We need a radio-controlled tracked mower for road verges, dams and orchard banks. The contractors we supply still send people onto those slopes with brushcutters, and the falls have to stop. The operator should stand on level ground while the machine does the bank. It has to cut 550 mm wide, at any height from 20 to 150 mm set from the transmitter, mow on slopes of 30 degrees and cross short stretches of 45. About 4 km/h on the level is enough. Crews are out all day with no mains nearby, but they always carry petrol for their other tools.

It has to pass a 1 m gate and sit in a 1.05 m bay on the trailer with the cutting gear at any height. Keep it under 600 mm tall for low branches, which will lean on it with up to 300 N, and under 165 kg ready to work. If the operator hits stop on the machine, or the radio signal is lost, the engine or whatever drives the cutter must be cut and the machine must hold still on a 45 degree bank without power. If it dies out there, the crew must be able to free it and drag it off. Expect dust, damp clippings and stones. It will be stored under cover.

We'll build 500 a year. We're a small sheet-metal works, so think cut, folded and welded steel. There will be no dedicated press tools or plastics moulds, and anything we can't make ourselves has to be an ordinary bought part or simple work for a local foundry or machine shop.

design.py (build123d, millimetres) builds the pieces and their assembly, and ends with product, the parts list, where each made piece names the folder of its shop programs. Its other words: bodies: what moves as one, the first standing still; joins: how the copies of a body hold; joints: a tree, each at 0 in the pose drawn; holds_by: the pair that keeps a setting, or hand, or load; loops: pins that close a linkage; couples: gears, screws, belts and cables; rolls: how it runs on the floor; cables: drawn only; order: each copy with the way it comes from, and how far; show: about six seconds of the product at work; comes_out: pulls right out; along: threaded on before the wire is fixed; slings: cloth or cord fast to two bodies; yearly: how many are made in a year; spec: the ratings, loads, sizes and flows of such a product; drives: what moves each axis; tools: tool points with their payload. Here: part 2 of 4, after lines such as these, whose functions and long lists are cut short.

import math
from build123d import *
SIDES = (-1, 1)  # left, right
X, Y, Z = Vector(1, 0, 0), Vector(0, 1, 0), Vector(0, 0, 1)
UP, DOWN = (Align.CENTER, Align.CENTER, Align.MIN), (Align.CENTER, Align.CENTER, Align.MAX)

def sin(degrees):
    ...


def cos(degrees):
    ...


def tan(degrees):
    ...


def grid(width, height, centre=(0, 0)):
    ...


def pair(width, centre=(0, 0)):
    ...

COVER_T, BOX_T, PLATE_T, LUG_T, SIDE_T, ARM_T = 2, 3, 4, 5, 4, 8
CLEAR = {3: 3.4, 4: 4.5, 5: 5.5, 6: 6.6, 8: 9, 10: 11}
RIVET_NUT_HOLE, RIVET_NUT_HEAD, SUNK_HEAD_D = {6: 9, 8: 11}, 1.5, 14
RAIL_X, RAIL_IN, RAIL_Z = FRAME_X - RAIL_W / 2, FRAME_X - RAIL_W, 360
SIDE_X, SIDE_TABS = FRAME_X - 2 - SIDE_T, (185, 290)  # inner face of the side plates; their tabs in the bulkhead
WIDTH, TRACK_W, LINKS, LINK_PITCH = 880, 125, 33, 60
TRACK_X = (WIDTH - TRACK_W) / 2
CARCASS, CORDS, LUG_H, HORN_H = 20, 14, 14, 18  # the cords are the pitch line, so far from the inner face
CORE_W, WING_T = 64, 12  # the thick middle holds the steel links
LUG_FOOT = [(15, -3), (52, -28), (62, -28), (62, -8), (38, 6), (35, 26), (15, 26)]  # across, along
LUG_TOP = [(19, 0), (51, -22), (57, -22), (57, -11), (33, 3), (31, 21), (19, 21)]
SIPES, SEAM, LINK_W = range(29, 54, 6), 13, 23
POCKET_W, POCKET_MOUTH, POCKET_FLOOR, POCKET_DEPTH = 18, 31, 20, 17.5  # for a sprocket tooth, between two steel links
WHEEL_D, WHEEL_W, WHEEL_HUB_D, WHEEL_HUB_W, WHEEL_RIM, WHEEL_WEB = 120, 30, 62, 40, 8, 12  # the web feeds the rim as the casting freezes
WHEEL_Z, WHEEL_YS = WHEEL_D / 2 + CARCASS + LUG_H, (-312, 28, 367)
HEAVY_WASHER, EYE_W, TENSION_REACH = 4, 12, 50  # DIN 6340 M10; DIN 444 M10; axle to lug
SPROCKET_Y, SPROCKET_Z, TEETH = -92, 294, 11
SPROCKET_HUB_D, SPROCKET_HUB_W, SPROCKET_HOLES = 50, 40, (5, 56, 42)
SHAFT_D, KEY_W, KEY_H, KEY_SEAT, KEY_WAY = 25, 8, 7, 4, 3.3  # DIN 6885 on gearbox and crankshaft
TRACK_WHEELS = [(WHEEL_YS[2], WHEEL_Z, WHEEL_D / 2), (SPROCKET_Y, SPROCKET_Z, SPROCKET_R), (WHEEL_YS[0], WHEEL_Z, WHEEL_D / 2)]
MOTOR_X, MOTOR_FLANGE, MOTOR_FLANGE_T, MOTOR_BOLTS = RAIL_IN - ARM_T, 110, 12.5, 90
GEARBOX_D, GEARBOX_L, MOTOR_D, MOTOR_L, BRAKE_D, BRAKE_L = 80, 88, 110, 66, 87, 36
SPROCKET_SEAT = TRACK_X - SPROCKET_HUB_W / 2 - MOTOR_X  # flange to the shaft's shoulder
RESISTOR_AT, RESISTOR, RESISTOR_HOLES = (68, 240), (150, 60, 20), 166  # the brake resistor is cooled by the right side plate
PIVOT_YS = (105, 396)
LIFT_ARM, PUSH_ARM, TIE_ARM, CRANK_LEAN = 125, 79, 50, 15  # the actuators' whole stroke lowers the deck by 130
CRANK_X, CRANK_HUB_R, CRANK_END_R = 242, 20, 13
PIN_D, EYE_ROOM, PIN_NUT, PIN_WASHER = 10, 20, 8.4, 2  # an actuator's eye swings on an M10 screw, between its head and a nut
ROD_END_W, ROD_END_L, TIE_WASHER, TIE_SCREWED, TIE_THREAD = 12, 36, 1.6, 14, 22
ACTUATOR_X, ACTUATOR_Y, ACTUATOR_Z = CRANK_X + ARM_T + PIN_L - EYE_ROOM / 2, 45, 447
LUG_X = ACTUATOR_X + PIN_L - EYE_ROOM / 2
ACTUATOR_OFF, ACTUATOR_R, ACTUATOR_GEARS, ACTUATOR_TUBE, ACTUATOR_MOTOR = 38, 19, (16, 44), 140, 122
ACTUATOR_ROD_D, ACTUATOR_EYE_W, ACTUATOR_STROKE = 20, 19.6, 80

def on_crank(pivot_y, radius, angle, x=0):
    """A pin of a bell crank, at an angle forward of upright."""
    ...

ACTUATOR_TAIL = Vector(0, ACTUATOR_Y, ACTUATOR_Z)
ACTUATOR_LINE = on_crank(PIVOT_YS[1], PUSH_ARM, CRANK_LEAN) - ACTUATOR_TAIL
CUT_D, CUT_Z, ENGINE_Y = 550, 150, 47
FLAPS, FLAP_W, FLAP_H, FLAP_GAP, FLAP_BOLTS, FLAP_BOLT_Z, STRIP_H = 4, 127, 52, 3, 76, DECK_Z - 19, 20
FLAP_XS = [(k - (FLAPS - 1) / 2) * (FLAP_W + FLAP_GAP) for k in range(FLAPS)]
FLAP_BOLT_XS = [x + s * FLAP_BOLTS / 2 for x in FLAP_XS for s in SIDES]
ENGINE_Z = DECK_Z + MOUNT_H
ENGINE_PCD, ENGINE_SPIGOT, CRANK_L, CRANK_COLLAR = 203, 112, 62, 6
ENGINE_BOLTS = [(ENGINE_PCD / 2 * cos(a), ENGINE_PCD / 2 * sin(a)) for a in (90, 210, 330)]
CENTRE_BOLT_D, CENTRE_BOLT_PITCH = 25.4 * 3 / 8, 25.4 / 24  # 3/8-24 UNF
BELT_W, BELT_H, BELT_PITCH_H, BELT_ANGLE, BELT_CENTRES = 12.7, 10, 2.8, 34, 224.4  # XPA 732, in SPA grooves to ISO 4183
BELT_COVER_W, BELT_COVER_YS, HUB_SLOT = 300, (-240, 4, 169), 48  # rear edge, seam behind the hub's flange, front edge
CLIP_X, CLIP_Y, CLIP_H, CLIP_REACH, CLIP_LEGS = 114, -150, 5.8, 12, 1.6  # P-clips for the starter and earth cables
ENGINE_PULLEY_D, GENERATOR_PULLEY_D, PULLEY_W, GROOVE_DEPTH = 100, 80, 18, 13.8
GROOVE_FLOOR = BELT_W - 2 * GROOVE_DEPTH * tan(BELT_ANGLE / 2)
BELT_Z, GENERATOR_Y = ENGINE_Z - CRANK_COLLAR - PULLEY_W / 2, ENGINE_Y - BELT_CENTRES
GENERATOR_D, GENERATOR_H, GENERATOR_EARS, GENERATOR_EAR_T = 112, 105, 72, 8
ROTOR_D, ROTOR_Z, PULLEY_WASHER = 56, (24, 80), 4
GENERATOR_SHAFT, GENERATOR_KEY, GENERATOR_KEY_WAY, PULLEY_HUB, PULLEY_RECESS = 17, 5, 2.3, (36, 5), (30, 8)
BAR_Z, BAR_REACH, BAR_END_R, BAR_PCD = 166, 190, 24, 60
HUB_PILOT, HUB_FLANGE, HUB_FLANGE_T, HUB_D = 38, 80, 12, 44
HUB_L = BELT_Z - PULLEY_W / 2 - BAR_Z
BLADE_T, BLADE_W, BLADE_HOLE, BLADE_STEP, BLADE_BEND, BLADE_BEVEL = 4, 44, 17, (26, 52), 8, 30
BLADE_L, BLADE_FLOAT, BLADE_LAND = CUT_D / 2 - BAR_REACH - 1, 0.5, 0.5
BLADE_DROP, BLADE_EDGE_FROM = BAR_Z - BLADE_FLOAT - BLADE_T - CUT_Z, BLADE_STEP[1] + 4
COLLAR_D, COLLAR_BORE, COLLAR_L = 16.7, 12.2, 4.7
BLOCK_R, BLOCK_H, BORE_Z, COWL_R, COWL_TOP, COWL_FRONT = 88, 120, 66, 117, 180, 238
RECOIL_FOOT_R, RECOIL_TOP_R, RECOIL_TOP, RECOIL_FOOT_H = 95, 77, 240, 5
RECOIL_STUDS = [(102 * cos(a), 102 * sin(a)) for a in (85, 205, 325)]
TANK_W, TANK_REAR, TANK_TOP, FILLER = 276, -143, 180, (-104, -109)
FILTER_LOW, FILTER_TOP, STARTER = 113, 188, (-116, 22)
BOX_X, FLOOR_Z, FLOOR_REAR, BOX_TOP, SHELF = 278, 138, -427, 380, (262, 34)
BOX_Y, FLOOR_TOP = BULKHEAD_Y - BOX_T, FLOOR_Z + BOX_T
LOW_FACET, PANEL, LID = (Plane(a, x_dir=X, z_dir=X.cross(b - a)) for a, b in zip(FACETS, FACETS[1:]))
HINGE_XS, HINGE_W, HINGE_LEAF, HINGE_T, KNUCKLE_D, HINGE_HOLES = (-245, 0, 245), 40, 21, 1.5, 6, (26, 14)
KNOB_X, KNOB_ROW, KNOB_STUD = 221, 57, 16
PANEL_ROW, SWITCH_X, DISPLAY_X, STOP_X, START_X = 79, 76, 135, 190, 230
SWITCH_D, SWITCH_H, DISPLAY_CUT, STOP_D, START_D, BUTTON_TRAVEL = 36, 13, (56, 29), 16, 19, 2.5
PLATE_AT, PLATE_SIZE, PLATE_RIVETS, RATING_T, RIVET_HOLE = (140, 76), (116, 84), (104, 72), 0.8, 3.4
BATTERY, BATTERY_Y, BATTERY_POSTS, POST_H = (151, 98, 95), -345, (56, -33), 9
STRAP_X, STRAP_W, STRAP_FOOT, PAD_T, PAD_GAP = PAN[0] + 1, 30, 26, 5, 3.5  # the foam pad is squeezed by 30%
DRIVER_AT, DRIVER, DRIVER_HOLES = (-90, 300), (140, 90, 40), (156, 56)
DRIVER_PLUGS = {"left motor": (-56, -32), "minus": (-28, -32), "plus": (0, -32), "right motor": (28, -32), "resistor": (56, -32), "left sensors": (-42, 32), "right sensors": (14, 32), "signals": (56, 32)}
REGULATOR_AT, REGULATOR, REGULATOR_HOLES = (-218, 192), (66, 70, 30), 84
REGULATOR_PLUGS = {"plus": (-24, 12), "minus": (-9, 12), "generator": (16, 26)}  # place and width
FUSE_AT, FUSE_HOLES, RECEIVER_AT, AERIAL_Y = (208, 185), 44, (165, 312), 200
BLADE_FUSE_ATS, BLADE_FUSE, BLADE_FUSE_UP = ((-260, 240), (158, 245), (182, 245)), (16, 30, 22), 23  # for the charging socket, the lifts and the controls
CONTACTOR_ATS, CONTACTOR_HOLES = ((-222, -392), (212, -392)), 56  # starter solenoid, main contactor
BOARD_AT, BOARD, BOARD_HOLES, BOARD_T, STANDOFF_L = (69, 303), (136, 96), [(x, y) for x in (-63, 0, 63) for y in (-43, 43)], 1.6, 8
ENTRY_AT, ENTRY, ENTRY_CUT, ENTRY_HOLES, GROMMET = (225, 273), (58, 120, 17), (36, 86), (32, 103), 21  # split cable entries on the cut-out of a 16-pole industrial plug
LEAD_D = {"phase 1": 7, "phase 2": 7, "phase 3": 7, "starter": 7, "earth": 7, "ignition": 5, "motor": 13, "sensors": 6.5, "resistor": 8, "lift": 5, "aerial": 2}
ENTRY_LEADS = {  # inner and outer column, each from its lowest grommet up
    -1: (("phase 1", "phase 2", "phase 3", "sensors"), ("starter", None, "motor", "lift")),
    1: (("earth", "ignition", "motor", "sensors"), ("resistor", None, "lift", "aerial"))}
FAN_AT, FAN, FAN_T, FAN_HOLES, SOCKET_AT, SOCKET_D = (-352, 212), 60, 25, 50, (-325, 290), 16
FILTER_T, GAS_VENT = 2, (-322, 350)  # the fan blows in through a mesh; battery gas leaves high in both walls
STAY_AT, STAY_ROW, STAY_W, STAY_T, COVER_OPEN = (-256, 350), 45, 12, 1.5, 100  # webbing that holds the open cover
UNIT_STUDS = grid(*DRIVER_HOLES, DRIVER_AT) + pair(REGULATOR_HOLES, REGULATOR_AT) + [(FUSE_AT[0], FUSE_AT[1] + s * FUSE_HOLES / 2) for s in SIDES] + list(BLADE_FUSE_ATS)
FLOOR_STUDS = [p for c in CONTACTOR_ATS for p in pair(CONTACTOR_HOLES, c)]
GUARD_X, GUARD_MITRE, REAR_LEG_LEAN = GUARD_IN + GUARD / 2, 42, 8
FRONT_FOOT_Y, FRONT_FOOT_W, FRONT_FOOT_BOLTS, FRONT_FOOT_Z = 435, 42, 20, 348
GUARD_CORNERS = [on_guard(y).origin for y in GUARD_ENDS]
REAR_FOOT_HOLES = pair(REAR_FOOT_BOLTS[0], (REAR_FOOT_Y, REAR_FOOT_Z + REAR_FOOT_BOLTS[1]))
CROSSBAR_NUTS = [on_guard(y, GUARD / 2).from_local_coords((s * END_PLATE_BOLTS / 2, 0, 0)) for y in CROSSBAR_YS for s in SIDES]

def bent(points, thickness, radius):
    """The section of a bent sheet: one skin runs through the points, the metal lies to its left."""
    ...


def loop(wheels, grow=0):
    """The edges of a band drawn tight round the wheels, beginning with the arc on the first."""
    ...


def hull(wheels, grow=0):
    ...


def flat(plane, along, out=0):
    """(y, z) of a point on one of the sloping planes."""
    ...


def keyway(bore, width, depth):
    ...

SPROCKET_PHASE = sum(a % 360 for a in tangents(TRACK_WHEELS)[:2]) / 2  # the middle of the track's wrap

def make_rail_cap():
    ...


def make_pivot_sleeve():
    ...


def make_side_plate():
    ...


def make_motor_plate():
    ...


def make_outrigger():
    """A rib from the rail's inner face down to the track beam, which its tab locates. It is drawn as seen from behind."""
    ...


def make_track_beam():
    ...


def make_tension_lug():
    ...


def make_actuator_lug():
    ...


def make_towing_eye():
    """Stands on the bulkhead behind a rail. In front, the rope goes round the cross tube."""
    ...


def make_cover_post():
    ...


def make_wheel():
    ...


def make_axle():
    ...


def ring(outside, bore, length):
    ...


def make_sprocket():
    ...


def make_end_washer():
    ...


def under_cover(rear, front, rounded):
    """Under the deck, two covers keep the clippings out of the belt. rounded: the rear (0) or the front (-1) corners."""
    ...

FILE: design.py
def make_hub_cover():
    """It slides forward off the cutter's hub."""
    rear, seam, front = BELT_COVER_YS
    with BuildPart() as cover:
        with BuildSketch():
            add(under_cover(seam + 0.5, front, -1))
            with Locations((0, seam)):
                SlotCenterToCenter(2 * (ENGINE_Y - seam), HUB_SLOT, rotation=90, mode=Mode.SUBTRACT)
        extrude(amount=COVER_T)
    return cover.part


def make_flap():
    with BuildPart() as flap:
        with BuildSketch():
            with Locations((0, STRIP_H / 2 + 1 - FLAP_H / 2)):
                RectangleRounded(FLAP_W, FLAP_H, 3)
            with Locations(*pair(FLAP_BOLTS)):
                Circle(CLEAR[6] / 2, mode=Mode.SUBTRACT)
        extrude(amount=PLATE_T)
    return flap.part


def make_flap_strip():
    with BuildPart() as strip:
        with BuildSketch():
            RectangleRounded(2 * FLAP_XS[-1] + FLAP_W, STRIP_H, 3)
            with Locations(*[(x, 0) for x in FLAP_BOLT_XS]):
                Circle(CLEAR[6] / 2, mode=Mode.SUBTRACT)
        extrude(amount=BOX_T)
    return strip.part


def pulley_blank(pitch_d):
    """The half section of a pulley for an SPA or XPA belt."""
    r, w = pitch_d / 2 + BELT_PITCH_H, PULLEY_W / 2
    half = [(r - GROOVE_DEPTH, GROOVE_FLOOR / 2), (r, BELT_W / 2), (r, w - 0.5), (r - 0.5, w), (0, w)]
    with BuildSketch(Plane.XZ) as section:
        Polygon(*[(x, -z) for x, z in half[::-1]], *half, align=None)
    return section.sketch


def make_engine_pulley():
    with BuildPart() as pulley:
        revolve(pulley_blank(ENGINE_PULLEY_D), Axis.Z)
        Hole(SHAFT_D / 2)
        chamfer(pulley.edges().filter_by(GeomType.CIRCLE).filter_by(lambda e: abs(e.radius - SHAFT_D / 2) < 0.01), 0.5)
        extrude(keyway(SHAFT_D, KEY_W, KEY_WAY), amount=50, both=True, mode=Mode.SUBTRACT)
    return pulley.part


def make_generator_pulley():
    with BuildPart() as pulley:
        revolve(pulley_blank(GENERATOR_PULLEY_D), Axis.Z)
        Cylinder(PULLEY_HUB[0] / 2, PULLEY_W / 2 + PULLEY_HUB[1], align=UP)
        Hole(GENERATOR_SHAFT / 2)
        chamfer(pulley.edges().filter_by(GeomType.CIRCLE).group_by(Axis.Z)[-1], 0.5)
        with Locations((0, 0, -PULLEY_W / 2)):
            Cylinder(PULLEY_RECESS[0] / 2, PULLEY_RECESS[1], align=UP, mode=Mode.SUBTRACT)
        extrude(keyway(GENERATOR_SHAFT, GENERATOR_KEY, GENERATOR_KEY_WAY), amount=50, both=True, mode=Mode.SUBTRACT)
    return pulley.part


def make_cutter_hub():
    with BuildPart() as hub:
        Cylinder(HUB_PILOT / 2, ARM_T, align=UP)
        with Locations((0, 0, ARM_T)):
            Cylinder(HUB_FLANGE / 2, HUB_FLANGE_T, align=UP)
            Cylinder(HUB_D / 2, HUB_L - ARM_T, align=UP)
        Hole(SHAFT_D / 2)
        rings = hub.edges().filter_by(GeomType.CIRCLE)
        chamfer(rings.group_by(Axis.Z)[0] + rings.group_by(Axis.Z)[-1] + rings.filter_by(lambda e: e.radius > HUB_FLANGE / 2 - 0.01), 0.5)
        with PolarLocations(BAR_PCD / 2, 4):
            Hole(4)  # M8
        extrude(keyway(SHAFT_D, KEY_W, KEY_WAY), amount=50, both=True, mode=Mode.SUBTRACT)
    return hub.part


def make_carrier_bar():
    with BuildPart() as bar:
        with BuildSketch():
            with BuildLine():
                for s in SIDES:
                    waist = ThreePointArc((-s * BAR_REACH, s * BAR_END_R), (-s * 130, s * 18), (-s * 70, s * 28))
                    TangentArc(waist @ 1, (s * BAR_REACH, s * BAR_END_R), tangent=waist % 1)
                    ThreePointArc((s * BAR_REACH, s * BAR_END_R), (s * (BAR_REACH + BAR_END_R), 0), (s * BAR_REACH, -s * BAR_END_R))
            make_face()
            Circle(HUB_PILOT / 2 + 0.1, mode=Mode.SUBTRACT)
            with PolarLocations(BAR_PCD / 2, 4):
                Circle(CLEAR[8] / 2, mode=Mode.SUBTRACT)
            with Locations(*pair(2 * BAR_REACH)):
                Circle(6, mode=Mode.SUBTRACT)  # M12
        extrude(amount=ARM_T)
    return bar.part


def blade_blank():
    """The origin is the pivot, on the blade's top; its end steps down under the bolt's head."""
    with BuildPart() as blade:
        with BuildSketch(Plane.XZ):
            add(bent([(BLADE_L, -BLADE_DROP), (BLADE_STEP[1], -BLADE_DROP), (BLADE_STEP[0], 0), (0, 0)], BLADE_T, BLADE_BEND))
        extrude(amount=BLADE_W / 2, both=True)
        Cylinder(BLADE_W / 2, BLADE_T, align=DOWN)
        Hole(BLADE_HOLE / 2)
    return blade.part


def make_blade():
    with BuildPart() as blade:
        add(blade_blank())
        edge = -BLADE_DROP - BLADE_T + BLADE_LAND
        with BuildSketch(Plane.YZ.offset(BLADE_EDGE_FROM)):
            Polygon((-BLADE_W / 2, edge), (-BLADE_W / 2 + 2 * BLADE_T / tan(BLADE_BEVEL), edge + 2 * BLADE_T), (-BLADE_W / 2, edge + 2 * BLADE_T), align=None)
        extrude(amount=BLADE_L, mode=Mode.SUBTRACT)
    return blade.part


def make_blade_collar():
    return ring(COLLAR_D, COLLAR_BORE, COLLAR_L)


def make_relay_board():
    with BuildPart() as board:
        with BuildSketch():
            Rectangle(*BOARD)
            with Locations(*BOARD_HOLES):
                Circle(1.6, mode=Mode.SUBTRACT)
        extrude(amount=BOARD_T)
    return board.part


# Bought: tracks and drives

def link_planes(offset):
    """A plane on the track's pitch line for every link: x across, y the way it runs, z outward."""
    edges = loop(TRACK_WHEELS, CORDS)
    lengths = [e.length for e in edges]
    planes = []
    for k in range(LINKS):
        run, i = (sum(lengths[:2]) + lengths[2] / 2 + (k + offset) * sum(lengths) / LINKS) % sum(lengths), 0
        while run > lengths[i]:
            run, i = run - lengths[i], i + 1
        planes.append(Plane(edges[i] @ (run / lengths[i]), x_dir=Z, z_dir=(edges[i] % (run / lengths[i])).cross(Z)))
    return planes


def make_track():
    """Lies in XY, with the product's y along X and its z along Y."""
    skin = CARCASS - CORDS
    with BuildPart() as lugs:
        for outline, height in ((LUG_FOOT, 0), (LUG_TOP, skin + LUG_H + 1)):
            with BuildSketch(Plane.XY.offset(height)):
                Polygon(*outline, align=None)
        loft(ruled=True)
        mirror(about=Plane.YZ)
    with BuildPart() as horns:  # guide the wheels from both sides
        for size, height in (((11, 24), 4 - CORDS), ((6, 10), -CORDS - HORN_H)):
            with BuildSketch(Plane.XY.offset(height)):
                with Locations((WHEEL_W / 2 + 7, 0)):
                    Rectangle(*size)
        loft(ruled=True)
        mirror(about=Plane.YZ)
    with BuildPart() as pocket:
        with BuildSketch(Plane.YZ):
            flank = [(POCKET_MOUTH / 2, -CORDS - 5), (POCKET_MOUTH / 2, -CORDS), (POCKET_FLOOR / 2, POCKET_DEPTH - CORDS)]
            Polygon(*flank, *[(-y, z) for y, z in flank[::-1]], align=None)
        extrude(amount=POCKET_W / 2, both=True)
    with BuildPart() as cross:  # ribs on the skin over each pocket
        with BuildSketch(Plane.XY.offset(skin - 1.4)):
            Rectangle(2, 24, rotation=35)
            Rectangle(2, 24, rotation=-35)
        extrude(amount=2.6)
    with BuildPart() as tread:
        with Locations(*link_planes(0.5)):
            add(lugs.part)
        extrude(hull(TRACK_WHEELS, CARCASS + LUG_H), amount=TRACK_W, both=True, mode=Mode.INTERSECT)
        with BuildSketch(*[Plane.XY.offset(s * u) for s in SIDES for u in SIPES]):
            add(hull(TRACK_WHEELS, CARCASS + 2 * LUG_H))
            add(hull(TRACK_WHEELS, CARCASS + LUG_H - 1.5), mode=Mode.SUBTRACT)
        extrude(amount=0.75, both=True, mode=Mode.SUBTRACT)
    with BuildPart() as track:
        with BuildSketch():
            add(hull(TRACK_WHEELS, CARCASS))
            add(hull(TRACK_WHEELS, CARCASS - WING_T), mode=Mode.SUBTRACT)
        extrude(amount=TRACK_W / 2, both=True)
        with BuildSketch():
            add(hull(TRACK_WHEELS, CARCASS - 2))
            add(hull(TRACK_WHEELS), mode=Mode.SUBTRACT)
        extrude(amount=CORE_W / 2, both=True)
        with Locations(*[p.offset(skin) for s in SIDES for p in link_planes(0.5 + s * LINK_W / 2 / LINK_PITCH)]):  # a groove at each edge of a steel link
            Box(2 * SEAM, 1.5, 1.6, mode=Mode.SUBTRACT)
        with BuildSketch(*[Plane.XY.offset(s * SEAM) for s in SIDES]):
            add(hull(TRACK_WHEELS, 2 * CARCASS))
            add(hull(TRACK_WHEELS, CARCASS - 1), mode=Mode.SUBTRACT)
        extrude(amount=0.75, both=True, mode=Mode.SUBTRACT)
        with Locations(*link_planes(0)):
            add(pocket.part, mode=Mode.SUBTRACT)
            add(cross.part)
        with Locations(*link_planes(0.5)):
            add(horns.part)
        add(tread.part)
    return track.part


def make_gearbox():
    """The flange's face lies on z = 0, the output points to +z."""
    with BuildPart() as case:
        with BuildSketch():
            RectangleRounded(MOTOR_FLANGE, MOTOR_FLANGE, 10)
            with GridLocations(MOTOR_BOLTS, MOTOR_BOLTS, 2, 2):
                Circle(CLEAR[6] / 2, mode=Mode.SUBTRACT)
        extrude(amount=-MOTOR_FLANGE_T)
        Cylinder(GEARBOX_D / 2, GEARBOX_L, align=UP)
        chamfer(case.edges().group_by(Axis.Z)[-1], 1)
        Cylinder(SHAFT_D / 2 + 3.05, GEARBOX_L, align=UP, mode=Mode.SUBTRACT)
    return case.part


def make_track_motor():
    with BuildPart() as motor:
        Cylinder(MOTOR_D / 2 - 5, MOTOR_L, align=DOWN)
        fillet(motor.edges().group_by(Axis.Z)[0], 5)
        with BuildSketch(Plane.XY.offset(-10)):  # cooling ribs
            with PolarLocations(MOTOR_D / 2 - 4, 18, 10):
                Rectangle(8, 4)
        extrude(amount=20 - MOTOR_L)
        with BuildSketch(Plane.YZ.offset(-MOTOR_D / 2)):  # outlet for the power lead and the lead of sensors and brake
            with Locations((0, -MOTOR_L / 2)):
                SlotOverall(40, 20)
        extrude(amount=10, both=True)
    return motor.part


def make_track_brake():
    """Its hand release points to +x, and latches so that the mower can be pushed; it and its switch are drawn in one with the case."""
    r = BRAKE_D / 2
    with BuildPart() as brake:
        Cylinder(r, BRAKE_L, align=DOWN)
        fillet(brake.edges().group_by(Axis.Z)[0], 4)
        with BuildSketch(Plane.XY.offset(8 - BRAKE_L)):  # yoke
            Circle(r + 5)
            Circle(r + 2, mode=Mode.SUBTRACT)
            with Locations((-6, 0)):
                Rectangle(BRAKE_D, 2 * BRAKE_D, align=(Align.MAX, Align.CENTER), mode=Mode.SUBTRACT)
        extrude(amount=12)
        with Locations((0, 0, 14 - BRAKE_L)):
            Cylinder(3, BRAKE_D + 14, rotation=(90, 0, 0))
            with Locations((r + 3, 0)):
                Cylinder(3, 32, rotation=(0, 90, 0), align=UP)
            with Locations((r + 32, 0)):
                Cylinder(6, 12, rotation=(0, 90, 0))
    return brake.part


def key_seat(diameter, middle, width, length, depth):
    """The room for a key in a shaft along z, on its +x side."""
    with BuildPart() as seat:
        with BuildSketch(Plane.YZ.offset(diameter / 2 - depth)):
            with Locations((0, middle)):
                SlotOverall(length, width, rotation=90)
        extrude(amount=2 * depth)
    return seat.part


def make_output_shaft():
    end = SPROCKET_SEAT + SPROCKET_HUB_W - 1
    with BuildPart() as shaft:
        Cylinder(SHAFT_D / 2 + 3, SPROCKET_SEAT, align=UP)
        Cylinder(SHAFT_D / 2 - 0.01, end, align=UP)
        chamfer(shaft.edges().group_by(Axis.Z)[-1], 1)
        add(key_seat(SHAFT_D, SPROCKET_SEAT + SPROCKET_HUB_W / 2 - 1, KEY_W, 32, KEY_SEAT), mode=Mode.SUBTRACT)
        with Locations((0, 0, end)):
            Hole(5, 26)
    return shaft.part


def make_key(width, height, length):
    """Stands along z, with its underside on x = 0."""
    with BuildPart() as key:
        with BuildSketch(Plane.YZ):
            SlotOverall(length, width, rotation=90)
        extrude(amount=height)
    return key.part


def make_actuator_housing():
    """The tail pin lies along x at the origin; the rod points to +z, the motor lies at -x."""
    rear, front = ACTUATOR_GEARS
    with BuildPart() as case:
        with BuildSketch(Plane.XY.offset(rear)):
            with Locations((-ACTUATOR_OFF / 2, 0)):
                SlotCenterToCenter(ACTUATOR_OFF, 2 * ACTUATOR_R)
        extrude(amount=front - rear)
        fillet(case.edges().group_by(Axis.Z)[0], 2)
        with BuildSketch(Plane.XY.offset(rear + 6)):  # seam of the gear cover
            with Locations((-ACTUATOR_OFF / 2, 0)):
                SlotCenterToCenter(ACTUATOR_OFF, 2 * ACTUATOR_R + 2)
                SlotCenterToCenter(ACTUATOR_OFF, 2 * ACTUATOR_R - 1.2, mode=Mode.SUBTRACT)
        extrude(amount=0.8, mode=Mode.SUBTRACT)
        with BuildSketch(Plane.XY.offset(front)) as tube:
            Rectangle(2 * ACTUATOR_R - 4, 2 * ACTUATOR_R - 4)
            chamfer(tube.vertices(), 8)
        extrude(amount=ACTUATOR_TUBE - front)
        with Locations((-ACTUATOR_OFF, 0, front)):
            Cylinder(ACTUATOR_R - 1, ACTUATOR_MOTOR - front, align=UP)
        with BuildSketch(Plane.YZ):
            Circle(10)
            Rectangle(20, rear, align=(Align.CENTER, Align.MIN))
            Circle(PIN_D / 2 + 0.1, mode=Mode.SUBTRACT)
        extrude(amount=ACTUATOR_EYE_W / 2, both=True)
        with Locations((-ACTUATOR_OFF - 13, 0, rear), (0, 14, rear), (0, -14, rear)):  # cover screws
            Cylinder(2.5, 1.5, align=DOWN)
        with Locations((0, 0, ACTUATOR_TUBE)):
            Hole(ACTUATOR_ROD_D / 2 + 0.05, ACTUATOR_TUBE - rear - 3)
        with Locations((-ACTUATOR_OFF, -ACTUATOR_R, (rear + front) / 2)):  # lead outlet
            Cylinder(4.5, 8, rotation=(90, 0, 0))
    return case.part


def make_actuator_tube_cap():
    with BuildPart() as cap:
        with BuildSketch(Plane.XY.offset(ACTUATOR_TUBE)) as outline:
            Rectangle(2 * ACTUATOR_R - 4, 2 * ACTUATOR_R - 4)
            chamfer(outline.vertices(), 8)
            Circle(ACTUATOR_ROD_D / 2 + 0.05, mode=Mode.SUBTRACT)
        extrude(amount=6)
    return cap.part


def make_actuator_motor_cap():
    with BuildPart() as cap:
        with Locations((-ACTUATOR_OFF, 0, ACTUATOR_MOTOR)):
            Cylinder(ACTUATOR_R - 1, 6, align=UP)
        fillet(cap.edges().group_by(Axis.Z)[-1], 2)
    return cap.part


def make_actuator_rod():
    """The origin is the middle of its eye."""
    tail = ACTUATOR_GEARS[0] + 4 + ACTUATOR_STROKE
    with BuildPart() as rod:
        with Locations((0, 0, 11)):
            Cylinder(ACTUATOR_ROD_D / 2, ACTUATOR_LINE.length + 11 - tail, align=DOWN)
        chamfer(rod.edges().group_by(Axis.Z)[-1], 2)
        with Locations((ACTUATOR_EYE_W / 2 + 1, 0), (-ACTUATOR_EYE_W / 2 - 1, 0)):
            Box(2, 20, 26, mode=Mode.SUBTRACT)
        Cylinder(PIN_D / 2 + 0.1, 30, rotation=(0, 90, 0), mode=Mode.SUBTRACT)
    return rod.part


# Bought: the engine. The origin is the crankshaft's axis on the mounting face; the cylinder points to +y

def make_engine_block():
    with BuildPart() as block:
        with BuildSketch():
            add(hull([(x, y, 14) for x, y in ENGINE_BOLTS]))
            Circle(BLOCK_R - 6)
        extrude(amount=18)
        Cylinder(ENGINE_SPIGOT / 2, 3, align=DOWN)
        with BuildSketch(Plane.XZ):  # sump and crankcase, with their seam
            Polygon((0, 18), (BLOCK_R - 10, 18), (BLOCK_R, 44), (BLOCK_R + 4, 44), (BLOCK_R + 4, 54), (BLOCK_R, 54), (BLOCK_R - 3, BLOCK_H), (0, BLOCK_H), align=None)
        revolve(axis=Axis.Z)
        with Locations((0, 140, BORE_Z)):
            Box(66, 160, 62)
        with BuildSketch(*[Plane.XZ.offset(-y) for y in range(104, 210, 9)]):  # cooling fins
            with Locations((0, BORE_Z)):
                RectangleRounded(104, 88, 14)
        extrude(amount=-3)
        with BuildSketch(Plane.XZ.offset(-216)):  # valve cover
            with Locations((0, BORE_Z)):
                RectangleRounded(88, 80, 16)
        extrude(amount=-36)
        fillet(block.edges().group_by(Axis.Y)[-1], 8)
        with Locations((0, 188, BORE_Z)):  # inlet and exhaust ports
            Cylinder(16, 156, rotation=(0, 90, 0))
        with Locations((-104, 188, 56)):  # carburettor with its bowl
            Box(56, 44, FILTER_LOW - 56, align=UP)
            Cylinder(21, 26, align=DOWN)
        with Locations((0, -100, BLOCK_H)):  # tank bracket
            Box(120, 50, 10, align=DOWN)
        with Locations((BLOCK_R - 4, -20, 85)):  # ignition stop terminal
            Cylinder(5, 20, rotation=(0, 90, 0))
        with Locations(*ENGINE_BOLTS):
            Cylinder(4, 18, align=UP, mode=Mode.SUBTRACT)
        with Locations((0, 0, -3)):
            Cylinder(SHAFT_D / 2 + 3.55, 53, align=UP, mode=Mode.SUBTRACT)
    return block.part


def make_crankshaft():
    with BuildPart() as shaft:
        with Locations((0, 0, -CRANK_COLLAR)):
            Cylinder(SHAFT_D / 2 + 3.5, 50 + CRANK_COLLAR, align=UP)
        Cylinder(SHAFT_D / 2 - 0.01, CRANK_L, align=DOWN)
        chamfer(shaft.edges().group_by(Axis.Z)[0], 1)
        add(key_seat(SHAFT_D, -CRANK_L / 2, KEY_W, 40, KEY_SEAT), mode=Mode.SUBTRACT)
        with Locations((0, 0, -CRANK_L)):
            Cylinder(CENTRE_BOLT_D / 2, 30, align=UP, mode=Mode.SUBTRACT)
    return shaft.part


COWL_PLAN = [(0, 0, COWL_R), (72, 100, 40), (58, COWL_FRONT - 24, 24), (-58, COWL_FRONT - 24, 24), (-72, 100, 40)]


def make_engine_cowl():
    with BuildPart() as cowl:
        with BuildSketch(Plane.XY.offset(BLOCK_H)):
            add(hull(COWL_PLAN))
        extrude(amount=COWL_TOP - BLOCK_H)
        fillet(cowl.edges().group_by(Axis.Z)[-1], 10)
        with BuildSketch(Plane.XY.offset(COWL_TOP)):  # raised nose panel
            Polygon((-66, 88), (-40, 104), (0, 112), (40, 104), (66, 88), (46, COWL_FRONT - 18), (-46, COWL_FRONT - 18), align=None)
        extrude(amount=3, taper=40)
        with BuildSketch(Plane.XY.offset(COWL_TOP + 3)):  # its vee crease
            Polygon((-44, 122), (0, 178), (44, 122), (0, 198), align=None)
        extrude(amount=-2, mode=Mode.SUBTRACT)
        with BuildSketch(Plane.XY.offset(COWL_TOP)):  # triangular dimples along both shoulders
            for s in SIDES:
                for k in range(5):
                    with Locations((s * (90 - 2.6 * k), 68 + 16 * k)):
                        RegularPolygon(7, 3, rotation=180 * k)
        extrude(amount=-1.5, mode=Mode.SUBTRACT)
        with Locations(*[(*p, COWL_TOP) for p in RECOIL_STUDS]):
            Cylinder(2.5, RECOIL_FOOT_H + 5, align=UP)
    return cowl.part


def make_recoil_starter():
    foot, top, wall = COWL_TOP + RECOIL_FOOT_H, RECOIL_TOP - 3, 4
    with BuildPart() as housing:
        with BuildSketch(Plane.XZ):
            Polygon((RECOIL_FOOT_R - wall, COWL_TOP), (RECOIL_FOOT_R + 7, COWL_TOP), (RECOIL_FOOT_R + 7, foot), (RECOIL_FOOT_R, foot), (RECOIL_TOP_R, top), (RECOIL_TOP_R - 3, RECOIL_TOP),
                    (RECOIL_TOP_R - 6, RECOIL_TOP), (RECOIL_TOP_R - 7, top + 1), (33, top + 1), (32, RECOIL_TOP + 1), (29, RECOIL_TOP + 1), (28, RECOIL_TOP), (0, RECOIL_TOP),
                    (0, top - wall), (RECOIL_TOP_R - wall, top - wall), align=None)
        revolve(axis=Axis.Z)
        with BuildSketch() as louvres:  # three fields of parallel slots between three spokes
            with GridLocations(9, 0, 13, 1):
                Rectangle(5, RECOIL_TOP_R, align=(Align.CENTER, Align.MIN))
            Polygon((0, 5), (100 * sin(60), 5 + 100 * cos(60)), (0, 150), (-100 * sin(60), 5 + 100 * cos(60)), align=None, mode=Mode.INTERSECT)
            Circle(RECOIL_TOP_R - 10, mode=Mode.INTERSECT)
            Circle(36, mode=Mode.SUBTRACT)
        with BuildSketch(Plane.XY.offset(RECOIL_TOP)):
            with PolarLocations(0, 3):
                add(louvres.sketch)
        extrude(amount=-3 - wall, mode=Mode.SUBTRACT)
        with BuildPart(mode=Mode.PRIVATE) as windows:  # one column of the side grille
            with Locations(*[(RECOIL_FOOT_R - 8 - 3.5 * k, 0, foot + 10 + 10 * k) for k in range(4)]):
                Box(22, 13, 7)
        for field in range(6):
            with PolarLocations(0, 4, 60 * field - 17.25, 46):
                add(windows.part, mode=Mode.SUBTRACT)
        with BuildSketch(Plane.XY.offset(foot)):  # boss at the foot of the rear spoke
            with Locations((0, 2 - RECOIL_FOOT_R)):
                SlotOverall(24, 12)
        extrude(amount=14, taper=8)
        with Locations((0, 0, top - wall)):  # rope reel
            Cylinder(RECOIL_TOP_R - 14, top - wall - COWL_TOP, align=DOWN)
        with Locations((0, 0, top - wall)):
            Cylinder(RECOIL_TOP_R - 13, 8, align=DOWN, mode=Mode.SUBTRACT)
            Cylinder(30, 8, align=DOWN)
        with Locations(*[(*p, COWL_TOP) for p in RECOIL_STUDS]):
            Cylinder(8, RECOIL_FOOT_H, align=UP)
            Cylinder(CLEAR[5] / 2, RECOIL_FOOT_H, align=UP, mode=Mode.SUBTRACT)
    return housing.part


def make_starter_handle():
    along = Plane((66, -82, 224), x_dir=(cos(-45), sin(-45), -0.12), z_dir=(0.085, -0.085, 1))
    with BuildPart() as handle:
        with BuildSketch(along):
            add(hull([(6, 0, 11), (80, 0, 9)]))
        extrude(amount=7, both=True)
        fillet(handle.edges().filter_by(lambda e: abs(along.to_local_coords(e.center()).Z) > 6.9), 4)
        with Locations((88, -104, TANK_TOP)):  # stem, on the rope's guide
            Cone(7, 10, 220 - TANK_TOP, align=UP)
    return handle.part


def make_fuel_tank():
    with BuildPart() as tank:
        with BuildSketch(Plane.XY.offset(BLOCK_H)):
            with Locations((0, TANK_REAR)):
                RectangleRounded(TANK_W, 92, 34, align=(Align.CENTER, Align.MIN))
        extrude(amount=TANK_TOP - BLOCK_H)
        fillet(tank.edges().group_by(Axis.Z)[-1] + tank.edges().group_by(Axis.Z)[0], 9)
        with BuildSketch(Plane.XY.offset(BLOCK_H + 22)):  # welded seam
            with Locations((0, TANK_REAR - 1.5)):
                RectangleRounded(TANK_W + 3, 95, 35.5, align=(Align.CENTER, Align.MIN))
        extrude(amount=3)
        with BuildSketch(Plane.XZ.offset(-TANK_REAR + 2)):  # the sunk middle of its top
            Polygon((-72, TANK_TOP + 1), (-62, TANK_TOP - 6), (84, TANK_TOP - 6), (94, TANK_TOP + 1), align=None)
        extrude(amount=-24, mode=Mode.SUBTRACT)
        Cylinder(COWL_R + 0.5, 2 * TANK_TOP, align=UP, mode=Mode.SUBTRACT)
        with Locations((*FILLER, TANK_TOP - 10)):
            Cylinder(21, 22, align=UP)
    return tank.part


def make_fuel_cap():
    with BuildPart() as cap:
        Cylinder(27, 20, align=UP)
        fillet(cap.edges().group_by(Axis.Z)[-1], 4)
        with PolarLocations(29, 14):
            Cylinder(4, 20, align=UP, mode=Mode.SUBTRACT)
        with Locations((0, 0, 20)):
            Cylinder(17, 2, align=UP)
            Cylinder(12, 2, align=UP, mode=Mode.SUBTRACT)
    return cap.part


def make_air_filter():
    plan = [(-140, 103, 26), (-112, 205, 16), (-152, 200, 22), (-156, 118, 19)]
    with BuildPart() as box:
        with BuildSketch(Plane.XY.offset(FILTER_LOW)):
            add(hull(plan))
        extrude(amount=FILTER_TOP - FILTER_LOW)
        fillet(box.edges().group_by(Axis.Z)[-1], 9)
        with BuildSketch(Plane.XY.offset(FILTER_LOW)):  # the lid's rim
            add(hull(plan, 2))
        extrude(amount=6)
        with Locations((-142, 168, FILTER_TOP)):  # wing screw
            Cylinder(15, 5, align=UP)
            Box(30, 5, 13, align=UP)
    return box.part


def make_muffler():
    with BuildPart() as muffler:
        with Locations((116, 198, 76)):
            Box(76, 136, 82)
        fillet(muffler.edges(), 13)
        with Locations(*[(154, 198, z) for z in range(56, 100, 10)]):  # slots of the heat guard
            Box(6, 96, 4, mode=Mode.SUBTRACT)
        with Locations((116, 266, 66)):
            Cylinder(11, 30, rotation=(90, 0, 0), mode=Mode.SUBTRACT)
    return muffler.part


def make_starter_motor():
    with BuildPart() as motor:
        with Locations((*STARTER, BLOCK_H)):
            Cylinder(24, 86, align=DOWN)
        fillet(motor.edges().group_by(Axis.Z)[0], 5)
        with Locations((STARTER[0], STARTER[1] - 26, 50)):  # terminal
            Cylinder(5, 12, rotation=(90, 0, 0))
    return motor.part


def make_dipstick():
    with BuildPart() as stick:
        with BuildLine() as way:
            FilletPolyline((BLOCK_R - 12, -42, 80), (118, -42, 80), (146, -42, 156), radius=20)
        with BuildSketch(Plane(way.line @ 0, z_dir=way.line % 0)):
            Circle(9)
        sweep()
        with Locations(Plane(way.line @ 1, z_dir=way.line % 1)):
            Cylinder(13, 12, align=UP)
            Box(22, 5, 20, align=UP)
        add(make_engine_block(), mode=Mode.SUBTRACT)
    return stick.part


def make_generator():
    with BuildPart() as case:
        with BuildSketch():
            add(hull([(-GENERATOR_EARS, 0, 13), (0, 0, GENERATOR_D / 2 - 2)]))
            add(hull([(GENERATOR_EARS, 0, 13), (0, 0, GENERATOR_D / 2 - 2)]))
            with Locations(*pair(2 * GENERATOR_EARS)):
                Circle(CLEAR[8] / 2, mode=Mode.SUBTRACT)
        extrude(amount=GENERATOR_EAR_T)
        Cylinder(GENERATOR_D / 2 - 4, GENERATOR_H, align=UP)
        fillet(case.edges().group_by(Axis.Z)[-1], 6)
        with BuildSketch(Plane.XY.offset(20)):  # cooling ribs
            with PolarLocations(GENERATOR_D / 2 - 4, 20, 9):
                Rectangle(8, 4)
        extrude(amount=GENERATOR_H - 34)
        with BuildSketch(Plane.YZ.offset(2 - GENERATOR_D / 2)):  # outlet for its three leads
            with Locations((0, 80)):
                SlotOverall(28, 12)
        extrude(amount=8, both=True)
        Cylinder(11.05, GENERATOR_H - 8, align=UP, mode=Mode.SUBTRACT)
        with Locations((0, 0, ROTOR_Z[0] - 0.1)):
            Cylinder(ROTOR_D / 2 + 0.5, ROTOR_Z[1] - ROTOR_Z[0] + 0.2, align=UP, mode=Mode.SUBTRACT)
    return case.part

def make_generator_rotor():
    with BuildPart() as rotor:
        with Locations((0, 0, -1)):
            Cylinder(11, GENERATOR_H - 8, align=UP)
        with Locations((0, 0, ROTOR_Z[0])):  # magnet drum
            Cylinder(ROTOR_D / 2, ROTOR_Z[1] - ROTOR_Z[0], align=UP)
        Cylinder(GENERATOR_SHAFT / 2 - 0.01, 15, align=DOWN)
        chamfer(rotor.edges().group_by(Axis.Z)[0], 0.5)
        add(key_seat(GENERATOR_SHAFT, -7.5, GENERATOR_KEY, 12, 3), mode=Mode.SUBTRACT)
        with Locations((0, 0, -15)):
            Cylinder(3, 18, align=UP, mode=Mode.SUBTRACT)
    return rotor.part


def make_v_belt():
    """Its flanks are drawn as they lie in the grooves, and its cogs are left out."""
    pulleys = [(0, 0, ENGINE_PULLEY_D / 2), (0, -BELT_CENTRES, GENERATOR_PULLEY_D / 2)]
    low, inner = BELT_W / 2 - BELT_H * tan(BELT_ANGLE / 2), BELT_PITCH_H - BELT_H
    with BuildPart() as belt:
        path = Wire(loop(pulleys))
        with BuildSketch(Plane(path @ 0, x_dir=(path @ 0).normalized(), z_dir=path % 0)):
            Polygon((BELT_PITCH_H, -BELT_W / 2), (BELT_PITCH_H, BELT_W / 2), (inner, low), (inner, -low), align=None)
        sweep(path=path)
    return belt.part


# Bought: electrics and fittings. Each stands on z = 0

def make_battery():
    with BuildPart() as battery:
        Box(*BATTERY, align=UP)
        fillet(battery.edges(), 2.5)
        with Locations(*[(*p, BATTERY[2]) for p in pair(2 * BATTERY_POSTS[0], (0, BATTERY_POSTS[1]))]):
            Cylinder(6, POST_H, align=UP)
    return battery.part


def make_driver():
    length, width, height = DRIVER
    with BuildPart() as driver:
        with BuildSketch():
            RectangleRounded(DRIVER_HOLES[0] + 14, DRIVER_HOLES[1] + 16, 4)
            with GridLocations(*DRIVER_HOLES, 2, 2):
                Circle(CLEAR[5] / 2, mode=Mode.SUBTRACT)
        extrude(amount=3)
        Box(length, width, height, align=UP)
        with Locations(*[(0, y, height) for y in range(-18, 19, 9)]):  # cooling ribs
            Box(length, 5, 12, mode=Mode.SUBTRACT)
        with Locations(*[(*p, height) for p in DRIVER_PLUGS.values()]):  # keyed plugs
            Box(18, 14, 6, align=UP)
    return driver.part


def make_regulator():
    length, width, height = REGULATOR
    with BuildPart() as regulator:
        with BuildSketch():
            SlotCenterToCenter(REGULATOR_HOLES, 14)
            with Locations(*pair(REGULATOR_HOLES)):
                Circle(CLEAR[5] / 2, mode=Mode.SUBTRACT)
        extrude(amount=3)
        Box(length, width, height, align=UP)
        with Locations(*[(x, 8, height) for x in range(-24, 25, 8)]):
            Box(4, width - 16, 20, mode=Mode.SUBTRACT)
        for x, plug in REGULATOR_PLUGS.values():
            with Locations((x, -27, height)):
                Box(plug, 12, 6, align=UP)
    return regulator.part


def make_brake_resistor():
    with BuildPart() as resistor:
        with BuildSketch():
            RectangleRounded(RESISTOR_HOLES + 16, RESISTOR[1] - 10, 3)
            with Locations(*pair(RESISTOR_HOLES)):
                Circle(CLEAR[6] / 2, mode=Mode.SUBTRACT)
        extrude(amount=COVER_T)
        Box(*RESISTOR, align=UP)
        with Locations(*[(0, y, RESISTOR[2]) for y in range(-24, 25, 8)]):
            Box(RESISTOR[0], 3, 4, mode=Mode.SUBTRACT)
    return resistor.part


def make_fuse_holder():
    with BuildPart() as holder:
        with BuildSketch():
            SlotCenterToCenter(FUSE_HOLES, 14, rotation=90)
            with Locations((0, FUSE_HOLES / 2), (0, -FUSE_HOLES / 2)):
                Circle(CLEAR[5] / 2, mode=Mode.SUBTRACT)
        extrude(amount=3)
        Box(60, 24, 16, align=UP)
        with Locations((0, 0, 16)):
            Box(24, 12, 6, align=UP)  # the fuse link
            with Locations(*pair(40)):
                Cylinder(6, 10, align=UP)
    return holder.part


def make_blade_fuse_holder():
    """The origin is the hole in its tab."""
    with BuildPart() as holder:
        with BuildSketch():
            add(hull([(0, 0, 7), (0, BLADE_FUSE_UP, 7)]))
            Circle(CLEAR[5] / 2, mode=Mode.SUBTRACT)
        extrude(amount=3)
        with Locations((0, BLADE_FUSE_UP)):
            Box(*BLADE_FUSE, align=UP)
        fillet(holder.edges().group_by(Axis.Z)[-1], 2)
    return holder.part


def make_battery_pad():
    with BuildPart() as pad:
        Box(2 * STRAP_X - 20, STRAP_W, PAD_T, align=DOWN)
    return pad.part


def make_aerial():
    with BuildPart() as aerial:
        Box(22, 40, 6, align=UP)
        fillet(aerial.edges().filter_by(Axis.Z), 4)
    return aerial.part


def make_contactor():
    with BuildPart() as contactor:
        with BuildSketch():
            SlotCenterToCenter(CONTACTOR_HOLES, 14)
            with Locations(*pair(CONTACTOR_HOLES)):
                Circle(CLEAR[5] / 2, mode=Mode.SUBTRACT)
        extrude(amount=3)
        Cylinder(20, 44, align=UP)
        fillet(contactor.edges().group_by(Axis.Z)[-1], 2)
        with Locations(*[(*p, 44) for p in pair(20)]):
            Cylinder(5, 10, align=UP)
        with Locations((0, 22, 25)):  # coil plug
            Box(12, 10, 8)
    return contactor.part


def make_receiver():
    with BuildPart() as receiver:
        Box(47, 26, 15, align=UP)
        fillet(receiver.edges().filter_by(Axis.Z), 2)
    return receiver.part


def make_fan():
    with BuildPart() as frame:
        with BuildSketch():
            RectangleRounded(FAN, FAN, 4)
            Circle(FAN / 2 - 1.5, mode=Mode.SUBTRACT)
            with GridLocations(FAN_HOLES, FAN_HOLES, 2, 2):
                Circle(2.15, mode=Mode.SUBTRACT)
        extrude(amount=FAN_T)
        Cylinder(15.5, FAN_T - 2, align=UP)
        with PolarLocations(22, 3):
            Box(15, 3, 3, align=UP)
        with Locations((0, 0, 13)):
            with PolarLocations(21, 7):
                Box(12, 1.2, 18, rotation=(40, 0, 0))
    return frame.part


def make_fan_filter():
    """Its mesh is drawn as a sheet."""
    with BuildPart() as mesh:
        with BuildSketch():
            RectangleRounded(FAN, FAN, 4)
            with GridLocations(FAN_HOLES, FAN_HOLES, 2, 2):
                Circle(2.15, mode=Mode.SUBTRACT)
        extrude(amount=FILTER_T)
        with Locations((0, 0, FILTER_T)):
            Hole(FAN / 2 - 2, FILTER_T - 0.3)
    return mesh.part


def make_main_switch():
    with BuildPart() as switch:
        Cylinder(23, 5, align=UP)
        chamfer(switch.edges().group_by(Axis.Z)[-1], 1.5)
        Cylinder(18, SWITCH_H, align=UP)
        fillet(switch.edges().group_by(Axis.Z)[-1], 2)
        Cylinder(SWITCH_D / 2, 30, align=DOWN)
        with Locations(*[(*p, -30) for p in pair(20)]):
            Cylinder(5, 12, align=DOWN)
        with Locations((0, 0, SWITCH_H)):
            Hole(5.05, 15)
        with Locations((0, 0, SWITCH_H - 13)):  # the spindle's collar runs in here
            Cylinder(7.1, 2, align=DOWN, mode=Mode.SUBTRACT)
    return switch.part


def make_main_switch_knob():
    with BuildPart() as knob:
        with BuildSketch() as grip:
            Circle(15.5)
            with Locations((0, 49), (0, -49)):  # hollows for finger and thumb
                Circle(41, mode=Mode.SUBTRACT)
            fillet(grip.vertices(), 3)
        extrude(amount=9)
        fillet(knob.edges().group_by(Axis.Z)[-1], 2)
        with Locations((-8, 0, 9)):  # pointer
            Hole(1.5, 0.6)
        Cylinder(5, 15, align=DOWN)
        with Locations((0, 0, -13.1)):
            Cylinder(7, 1.9, align=DOWN)
    return knob.part


def make_display():
    with BuildPart() as display:
        Box(DISPLAY_CUT[0] + 6, DISPLAY_CUT[1] + 6, 3, align=UP)
        chamfer(display.edges().group_by(Axis.Z)[-1], 1)
        Box(*DISPLAY_CUT, 20, align=DOWN)
        with Locations((0, 0, 3)):
            Box(48, 24, 1, align=DOWN, mode=Mode.SUBTRACT)
        with BuildSketch(Plane.XZ):  # a barb at each end
            for s in SIDES:
                Polygon((s * DISPLAY_CUT[0] / 2, -COVER_T), (s * (DISPLAY_CUT[0] / 2 + 0.7), -COVER_T), (s * DISPLAY_CUT[0] / 2, -10), align=None)
        extrude(amount=5, both=True)
        with Locations(*[(*p, -3) for p in pair(DISPLAY_CUT[0] - 4)]):
            Box(1.6, DISPLAY_CUT[1], 17, align=DOWN, mode=Mode.SUBTRACT)
    return display.part


def make_display_glass():
    with BuildPart() as glass:
        Box(48, 24, 0.8, align=UP)
    return glass.part


def make_button_body(barrel):
    with BuildPart() as body:
        Cylinder(barrel * 0.57, 2, align=UP)
        chamfer(body.edges().group_by(Axis.Z)[-1], 1)
        Cylinder(barrel / 2, barrel + 10, align=DOWN)
        with Locations((0, 0, 2)):
            Hole(barrel * 0.375 + 0.05, 6 + BUTTON_TRAVEL)
        with Locations((0, 0, -3)):  # the button's collar runs in here
            Cylinder(barrel * 0.375 + 0.7, 1 + BUTTON_TRAVEL, align=DOWN, mode=Mode.SUBTRACT)
        with Locations(*[(*p, -barrel - 10) for p in pair(barrel / 2)]):
            Box(0.6, 2.8, 7, align=DOWN)
    return body.part


def make_button(barrel):
    with BuildPart() as button:
        with Locations((0, 0, 2.3)):
            Cylinder(barrel * 0.375, 6.3, align=DOWN)
        with Locations((0, 0, -3)):
            Cylinder(barrel * 0.375 + 0.6, 1, align=DOWN)
    return button.part


def make_charge_socket():
    """The flange lies on the wall's inner face."""
    with BuildPart() as socket:
        Cylinder(SOCKET_D / 2, 11.5, align=UP)
        Cylinder(9.5, 2.5, align=DOWN)
        Cylinder(SOCKET_D / 2, 7.5, align=DOWN)
        with Locations((0, 0, 11.5)):
            Hole(6.6, 9)
        with Locations(*pair(7.6)):
            Cylinder(1, 20)
    return socket.part


def grommets(side):
    """The place of each lead in a cable entry, from the entry's middle."""
    return {name: (side * (column - 0.5) * GROMMET, (row - 1.5) * GROMMET) for column, leads in enumerate(ENTRY_LEADS[side]) for row, name in enumerate(leads) if name}


def cable_entry(side):
    """The frame comes apart and its grommets are slit, so that leads go in with their plugs on; all are drawn in one."""
    with BuildPart() as entry:
        with BuildSketch():
            RectangleRounded(*ENTRY[:2], 5)
            with GridLocations(*ENTRY_HOLES, 2, 2):
                Circle(CLEAR[5] / 2, mode=Mode.SUBTRACT)
            for name, (x, z) in grommets(side).items():
                with Locations((x, -z)):
                    Circle(LEAD_D[name] / 2 + 0.1, mode=Mode.SUBTRACT)
        extrude(amount=ENTRY[2])
        with BuildSketch(Plane.XY.offset(ENTRY[2])):
            with GridLocations(GROMMET, GROMMET, 2, 4):
                Rectangle(GROMMET - 2, GROMMET - 2)
        extrude(amount=-1, mode=Mode.SUBTRACT)
    return entry.part


def make_left_cable_entry():
    return cable_entry(-1)


def make_right_cable_entry():
    return cable_entry(1)


def make_cable_clip():
    """The cable runs along y above the origin, the screw lies at +x."""
    with BuildPart() as clip:
        with BuildSketch(Plane.XZ):
            Rectangle(CLIP_REACH + 6, CLIP_LEGS, align=(Align.MIN, Align.MIN))
            with Locations((0, CLIP_H)):
                Circle(CLIP_H - 0.1)
                Circle(3.5, mode=Mode.SUBTRACT)
        extrude(amount=6, both=True)
        with Locations((CLIP_REACH, 0)):
            Hole(2.65)
    return clip.part


def make_cover_stay():
    """It hangs in a loop while the cover is shut, and is taut when that stands open."""
    pin, eye = Vector(0, *flat(LOW_FACET, -1, KNUCKLE_D / 2)), Vector(0, *flat(PANEL, STAY_ROW, -COVER_T))
    taut = (pin + (eye - pin).rotate(Axis.X, COVER_OPEN) - Vector(0, BOX_Y, STAY_AT[1])).length
    start, bend, turn = (BOX_Y, STAY_AT[1] + 10), (BOX_Y, STAY_AT[1] - 14), (FAN_AT[0], STAY_AT[1] - 30)
    leave, end = flat(PANEL, STAY_ROW - 14, -COVER_T), flat(PANEL, STAY_ROW + 10, -COVER_T)
    low = (turn[1] + leave[1] + 2 * 14 + math.dist(bend, turn) + turn[0] - leave[0] - taut) / 2 - 4  # 4 for the rounded corners
    with BuildPart() as stay:
        with BuildSketch(Plane.YZ):
            add(bent([end, leave, (leave[0], low), (turn[0], low), turn, bend, start], STAY_T, 1.5))
        extrude(amount=STAY_W / 2, both=True)
        with Locations(at((0, BOX_Y, STAY_AT[1]), Y), PANEL.location * Pos(0, STAY_ROW, -COVER_T)):
            Hole(3.3, STAY_T)
    return stay.part


def make_star_knob():
    with BuildPart() as knob:
        with BuildSketch(Plane.XY.offset(14)) as star:
            Circle(17)
            with PolarLocations(19, 7, 90):
                Circle(5, mode=Mode.SUBTRACT)
            fillet(star.vertices(), 2)
        extrude(amount=11)
        with Locations((0, 0, -5)):
            Sphere(30, mode=Mode.INTERSECT)
        with BuildSketch(Plane.XY.offset(23)):  # seam of the centre cap
            Circle(8)
            Circle(7.2, mode=Mode.SUBTRACT)
        extrude(amount=3, mode=Mode.SUBTRACT)
        Cylinder(6, 14, align=UP)
        Cylinder(3, KNOB_STUD, align=DOWN)
    return knob.part


def hinge_leaf(way, knuckles):
    """The pin lies along x at the origin, the leaf's back on z = -KNUCKLE_D / 2."""
    with BuildPart() as leaf:
        with BuildSketch(Plane.XY.offset(-KNUCKLE_D / 2)):
            with Locations((0, way * (HINGE_LEAF + KNUCKLE_D / 2 + 0.5) / 2)):
                RectangleRounded(HINGE_W, HINGE_LEAF - KNUCKLE_D / 2 - 0.5, 3)
            for x, length in knuckles:
                with Locations((x, way * KNUCKLE_D / 2)):
                    Rectangle(length, KNUCKLE_D)
            with Locations(*pair(HINGE_HOLES[0], (0, way * HINGE_HOLES[1]))):
                Circle(CLEAR[5] / 2, mode=Mode.SUBTRACT)
        extrude(amount=HINGE_T)
        for x, length in knuckles:
            with Locations((x, 0)):
                Cylinder(KNUCKLE_D / 2 - 0.05, length, rotation=(0, 90, 0))
        Cylinder(1.5 + 0.03 * (way > 0), HINGE_W, rotation=(0, 90, 0), mode=Mode.SUBTRACT if way > 0 else Mode.ADD)
    return leaf.part


def make_fixed_leaf():
    return hinge_leaf(-1, [(-14, 12), (14, 12)])


def make_moving_leaf():
    return hinge_leaf(1, [(0, 15.6)])


# Standard parts. A screw bears on z = 0 and points to -z; nuts, washers and bearings stand on z = 0

HEXAGON = {3: 5.5, 4: 7, 5: 8, 6: 10, 8: 13, 10: 16, 12: 18}


def hexagon(flats, height):
    with BuildPart() as prism:
        with BuildSketch():
            RegularPolygon(flats / 2, 6, major_radius=False)
        extrude(amount=height)
        Cone(0.48 * flats + 1.7 * height, 0.48 * flats, height, align=UP, mode=Mode.INTERSECT)
    return prism.part


def make_hex_bolt(d, length, flats=None):
    with BuildPart() as bolt:
        Cylinder(d / 2, length, align=DOWN)
        chamfer(bolt.edges().group_by(Axis.Z)[0], 0.6)
        add(hexagon(flats or HEXAGON[d], {6: 4, 8: 5.3, 10: 6.4, 12: 7.5}.get(d, 6)))
    return bolt.part


def make_flange_bolt(d, length):
    flange, flats, height = {6: (14.2, 10, 6.6), 8: (18, 13, 8.1), 10: (22.3, 15, 9.2)}[d]
    with BuildPart() as bolt:
        Cylinder(d / 2, length, align=DOWN)
        chamfer(bolt.edges().group_by(Axis.Z)[0], 0.6)
        Cylinder(flange / 2, 1.2, align=UP)
        add(hexagon(flats, height))
    return bolt.part


def make_screw(d, length, head, height, socket):
    """Cap, button and pan heads."""
    with BuildPart() as screw:
        Cylinder(head / 2, height, align=UP)
        fillet(screw.edges().group_by(Axis.Z)[-1], 0.8 if height >= d else 0.7 * height)
        Cylinder(d / 2, length, align=DOWN)
        chamfer(screw.edges().group_by(Axis.Z)[0], 0.4)
        with BuildSketch(Plane.XY.offset(height)):
            RegularPolygon(socket / 2, 6, major_radius=False)
        extrude(amount=-0.55 * height, mode=Mode.SUBTRACT)
    return screw.part


def make_shoulder_screw(d, length):
    thread, reach, head, height = {10: (8, 13, 16, 7), 12: (10, 16, 18, 8)}[d]
    with BuildPart() as screw:
        Cylinder(thread / 2, reach, align=DOWN)
        Cylinder(d / 2 - 0.02, length, align=UP)
        with Locations((0, 0, length)):
            Cylinder(head / 2, height, align=UP)
        chamfer(screw.edges().group_by(Axis.Z)[0] + screw.edges().group_by(Axis.Z)[-1], 0.7)
        with BuildSketch(Plane.XY.offset(length + height)):
            RegularPolygon(d / 4, 6, major_radius=False)
        extrude(amount=-4.5, mode=Mode.SUBTRACT)
    return screw.part


def make_nut(d, height, flats=None, collar=0, flange=0):
    flats = flats or HEXAGON[d]
    with BuildPart() as nut:
        add(hexagon(flats, height))
        if collar:
            Cylinder(0.43 * flats, height + collar, align=UP)
        if flange:
            Cylinder(flange / 2, 1.2, align=UP)
        Hole(d / 2)
    return nut.part


def make_dome_nut():
    with BuildPart() as nut:
        add(hexagon(8, 4))
        Cylinder(3.8, 10, align=UP)
        fillet(nut.edges().group_by(Axis.Z)[-1], 3.6)
        Cylinder(2.5, 6, align=UP, mode=Mode.SUBTRACT)
    return nut.part


def make_washer(bore, outside, thickness):
    with BuildPart() as washer:
        Cylinder(outside / 2, thickness, align=UP)
        Hole(bore / 2)
    return washer.part


def make_flanged(bore, outside, length, flange, thickness):
    """Flanged bushes, rivet nuts and clinch nuts: the flange stands on z = 0, the body goes down."""
    with BuildPart() as bush:
        Cylinder(outside / 2, length - thickness, align=DOWN)
        chamfer(bush.edges().group_by(Axis.Z)[0], 0.3)
        Cylinder(flange / 2, thickness, align=UP)
        Hole(bore / 2)
    return bush.part


def make_sunk_rivet_nut():
    with BuildPart() as nut:
        Cylinder(RIVET_NUT_HOLE[8] / 2, 18.5, align=DOWN)
        chamfer(nut.edges().group_by(Axis.Z)[0], 0.3)
        Cone(RIVET_NUT_HOLE[8] / 2, SUNK_HEAD_D / 2, RIVET_NUT_HEAD, align=DOWN)
        Hole(4)
    return nut.part


def make_stud(length, d=5, flange=0):
    with BuildPart() as stud:
        Cylinder(d / 2, length, align=UP)
        if flange:
            Cylinder(flange / 2, 1, align=UP)
        chamfer(stud.edges().group_by(Axis.Z)[-1], 0.6)
    return stud.part


def make_standoff():
    with BuildPart() as standoff:
        add(hexagon(HEXAGON[3], STANDOFF_L))
        Cylinder(1.5, 6, align=DOWN)
        with Locations((0, 0, STANDOFF_L)):
            Hole(1.5, 6)
    return standoff.part


def make_blind_rivet():
    with BuildPart() as rivet:
        Cylinder(3.35, 1.3, align=UP)
        fillet(rivet.edges().group_by(Axis.Z)[-1], 0.9)
        Cylinder(1.6, RATING_T + COVER_T, align=DOWN)
        with Locations((0, 0, -RATING_T - COVER_T)):
            Cone(1.7, 2.3, 3.2, align=DOWN)
        Hole(1)
    return rivet.part


def make_eye_bolt():
    """The eye's hole lies along z, the shank along +x."""
    with BuildPart() as bolt:
        Cylinder(10, EYE_W)
        with Locations((40, 0)):
            Cylinder(5, 80, rotation=(0, 90, 0))
        Hole(5.05)
    return bolt.part


def make_rod_end():
    """The ball's bore lies along y, the shank points to -z."""
    with BuildPart() as body:
        Cylinder(11, 9, rotation=(90, 0, 0))
        fillet(body.edges().filter_by(GeomType.CIRCLE), 1.3)
        with Locations((0, 0, -ROD_END_L)):
            Cylinder(6.25, ROD_END_L - 9.5, align=UP)
            add(hexagon(14, 5))
            Cylinder(4, 16, align=UP, mode=Mode.SUBTRACT)
        Sphere(7.97, mode=Mode.SUBTRACT)
    return body.part


def make_rod_end_ball():
    with BuildPart() as ball:
        Sphere(7.94)
        Box(16, ROD_END_W, 16, mode=Mode.INTERSECT)
        Cylinder(4, ROD_END_W, rotation=(90, 0, 0), mode=Mode.SUBTRACT)
    return ball.part


# Places

def at(point, way=Z, along=None):
    """Puts a piece's z axis along way, and its x axis along the other direction."""
    return Plane(Vector(point), x_dir=along, z_dir=way).location


def upright(side, x, thickness=0, y=0, z=0, turn=0):
    """For a piece drawn as seen from the right, whose inner face lies x from the middle."""
    return at((x if side > 0 else -x - thickness, y, z), X, (0, cos(turn), sin(turn)))


def on_bulkhead(place, out=0):
    return at((place[0], BOX_Y - out, place[1]), -Y, X)


def on_guard_side(side, end):
    """The outer corner of the guard, at its rear (0) or front (1)."""
    lean = (REAR_LEG_LEAN, 0)[end]
    return at(GUARD_CORNERS[end] + X * side * GUARD_X, (0, -sin(lean), cos(lean)), (0, (1, -1)[end] * cos(lean), sin(lean)))


AXLES = [Vector(s * TRACK_X, y, WHEEL_Z) for s in SIDES for y in WHEEL_YS]
AXLE_ENDS = [(a, X * c) for a in AXLES for c in SIDES]
TENSIONERS = [(a, out, Y * (1 if a.Y < 0 else -1)) for a, out in AXLE_ENDS if a.Y != WHEEL_YS[1]]  # axle, outward, toward the lug
PIVOTS = [(s, Vector(s * RAIL_X, y, RAIL_Z)) for s in SIDES for y in PIVOT_YS]
CRANK_PINS = lambda radius, angle, x: [(s, on_crank(y, radius, angle, s * x)) for s in SIDES for y in PIVOT_YS]
PUSH_PINS = lambda x: CRANK_PINS(PUSH_ARM, CRANK_LEAN, x)[1::2]
TIE_PINS = lambda x: CRANK_PINS(TIE_ARM, CRANK_LEAN, x)
LIFT_PINS = lambda x: CRANK_PINS(LIFT_ARM, CRANK_LEAN - 90, x)
TOWARD_MATE = [Y, -Y, Y, -Y]  # from each crank to the other on its side
DRIVES = [at((s * MOTOR_X, SPROCKET_Y, SPROCKET_Z), X * s, Y) for s in SIDES]
SHAFTS = [at((s * MOTOR_X, SPROCKET_Y, SPROCKET_Z), X * s, (0, cos(SPROCKET_PHASE), sin(SPROCKET_PHASE))) for s in SIDES]
ACTUATORS = [at(ACTUATOR_TAIL + X * s * ACTUATOR_X, ACTUATOR_LINE, X * s) for s in SIDES]
ENGINE, GENERATOR, BAR = Pos(0, ENGINE_Y, ENGINE_Z), Pos(0, GENERATOR_Y, ENGINE_Z), Pos(0, ENGINE_Y, BAR_Z)
BLADES = [BAR * Rot(0, 0, a) * Pos(BAR_REACH, 0) for a in (0, 180)]
HINGES = [LOW_FACET.location * Pos(x, -1, KNUCKLE_D / 2) for x in HINGE_XS]
FOOT_BOLTS = lambda x: [(s, Vector(s * x, *p)) for s in SIDES for p in pair(FRONT_FOOT_BOLTS, (FRONT_FOOT_Y, FRONT_FOOT_Z))]
BOX_BOLTS = lambda x: [(s, Vector(s * x, *p)) for s in SIDES for p in REAR_FOOT_HOLES]
BAR_BOLTS = lambda x: [(s, p + X * s * x) for s in SIDES for p in CROSSBAR_NUTS]
ON_PANEL = lambda x, out=0: PANEL.location * Pos(x, PANEL_ROW, out)
STAY_ENDS = [on_bulkhead(STAY_AT), PANEL.location * Pos(STAY_AT[0], STAY_ROW, -COVER_T) * Rot(180, 0, 0)]
FAN_STUDS = [at((BOX_X, *p), -X) for p in grid(FAN_HOLES, FAN_HOLES, FAN_AT)]
RESISTOR_SEATS = [at((SIDE_X, *p), -X) for p in pair(RESISTOR_HOLES, RESISTOR_AT)]
UNIT_SEATS = [on_bulkhead(p) for p in UNIT_STUDS] + [Pos(*p, FLOOR_TOP) for p in FLOOR_STUDS]
EYE_PINS = [at(ACTUATOR_TAIL + X * s * LUG_X, -X * s) for s in SIDES] + [at(p, X * s) for s, p in PUSH_PINS(CRANK_X + ARM_T)]  # on the plate's face
FLIP = Rot(180, 0, 0)

if __name__ == "__main__":
    rail_cap, sleeve, side_plate, motor_plate, outrigger = make_rail_cap(), make_pivot_sleeve(), make_side_plate(), make_motor_plate(), make_outrigger()
    beam, tension_lug, actuator_lug, post, towing_eye = make_track_beam(), make_tension_lug(), make_actuator_lug(), make_cover_post(), make_towing_eye()
    track, wheel, axle, sprocket, end_washer = make_track(), make_wheel(), make_axle(), make_sprocket(), make_end_washer()
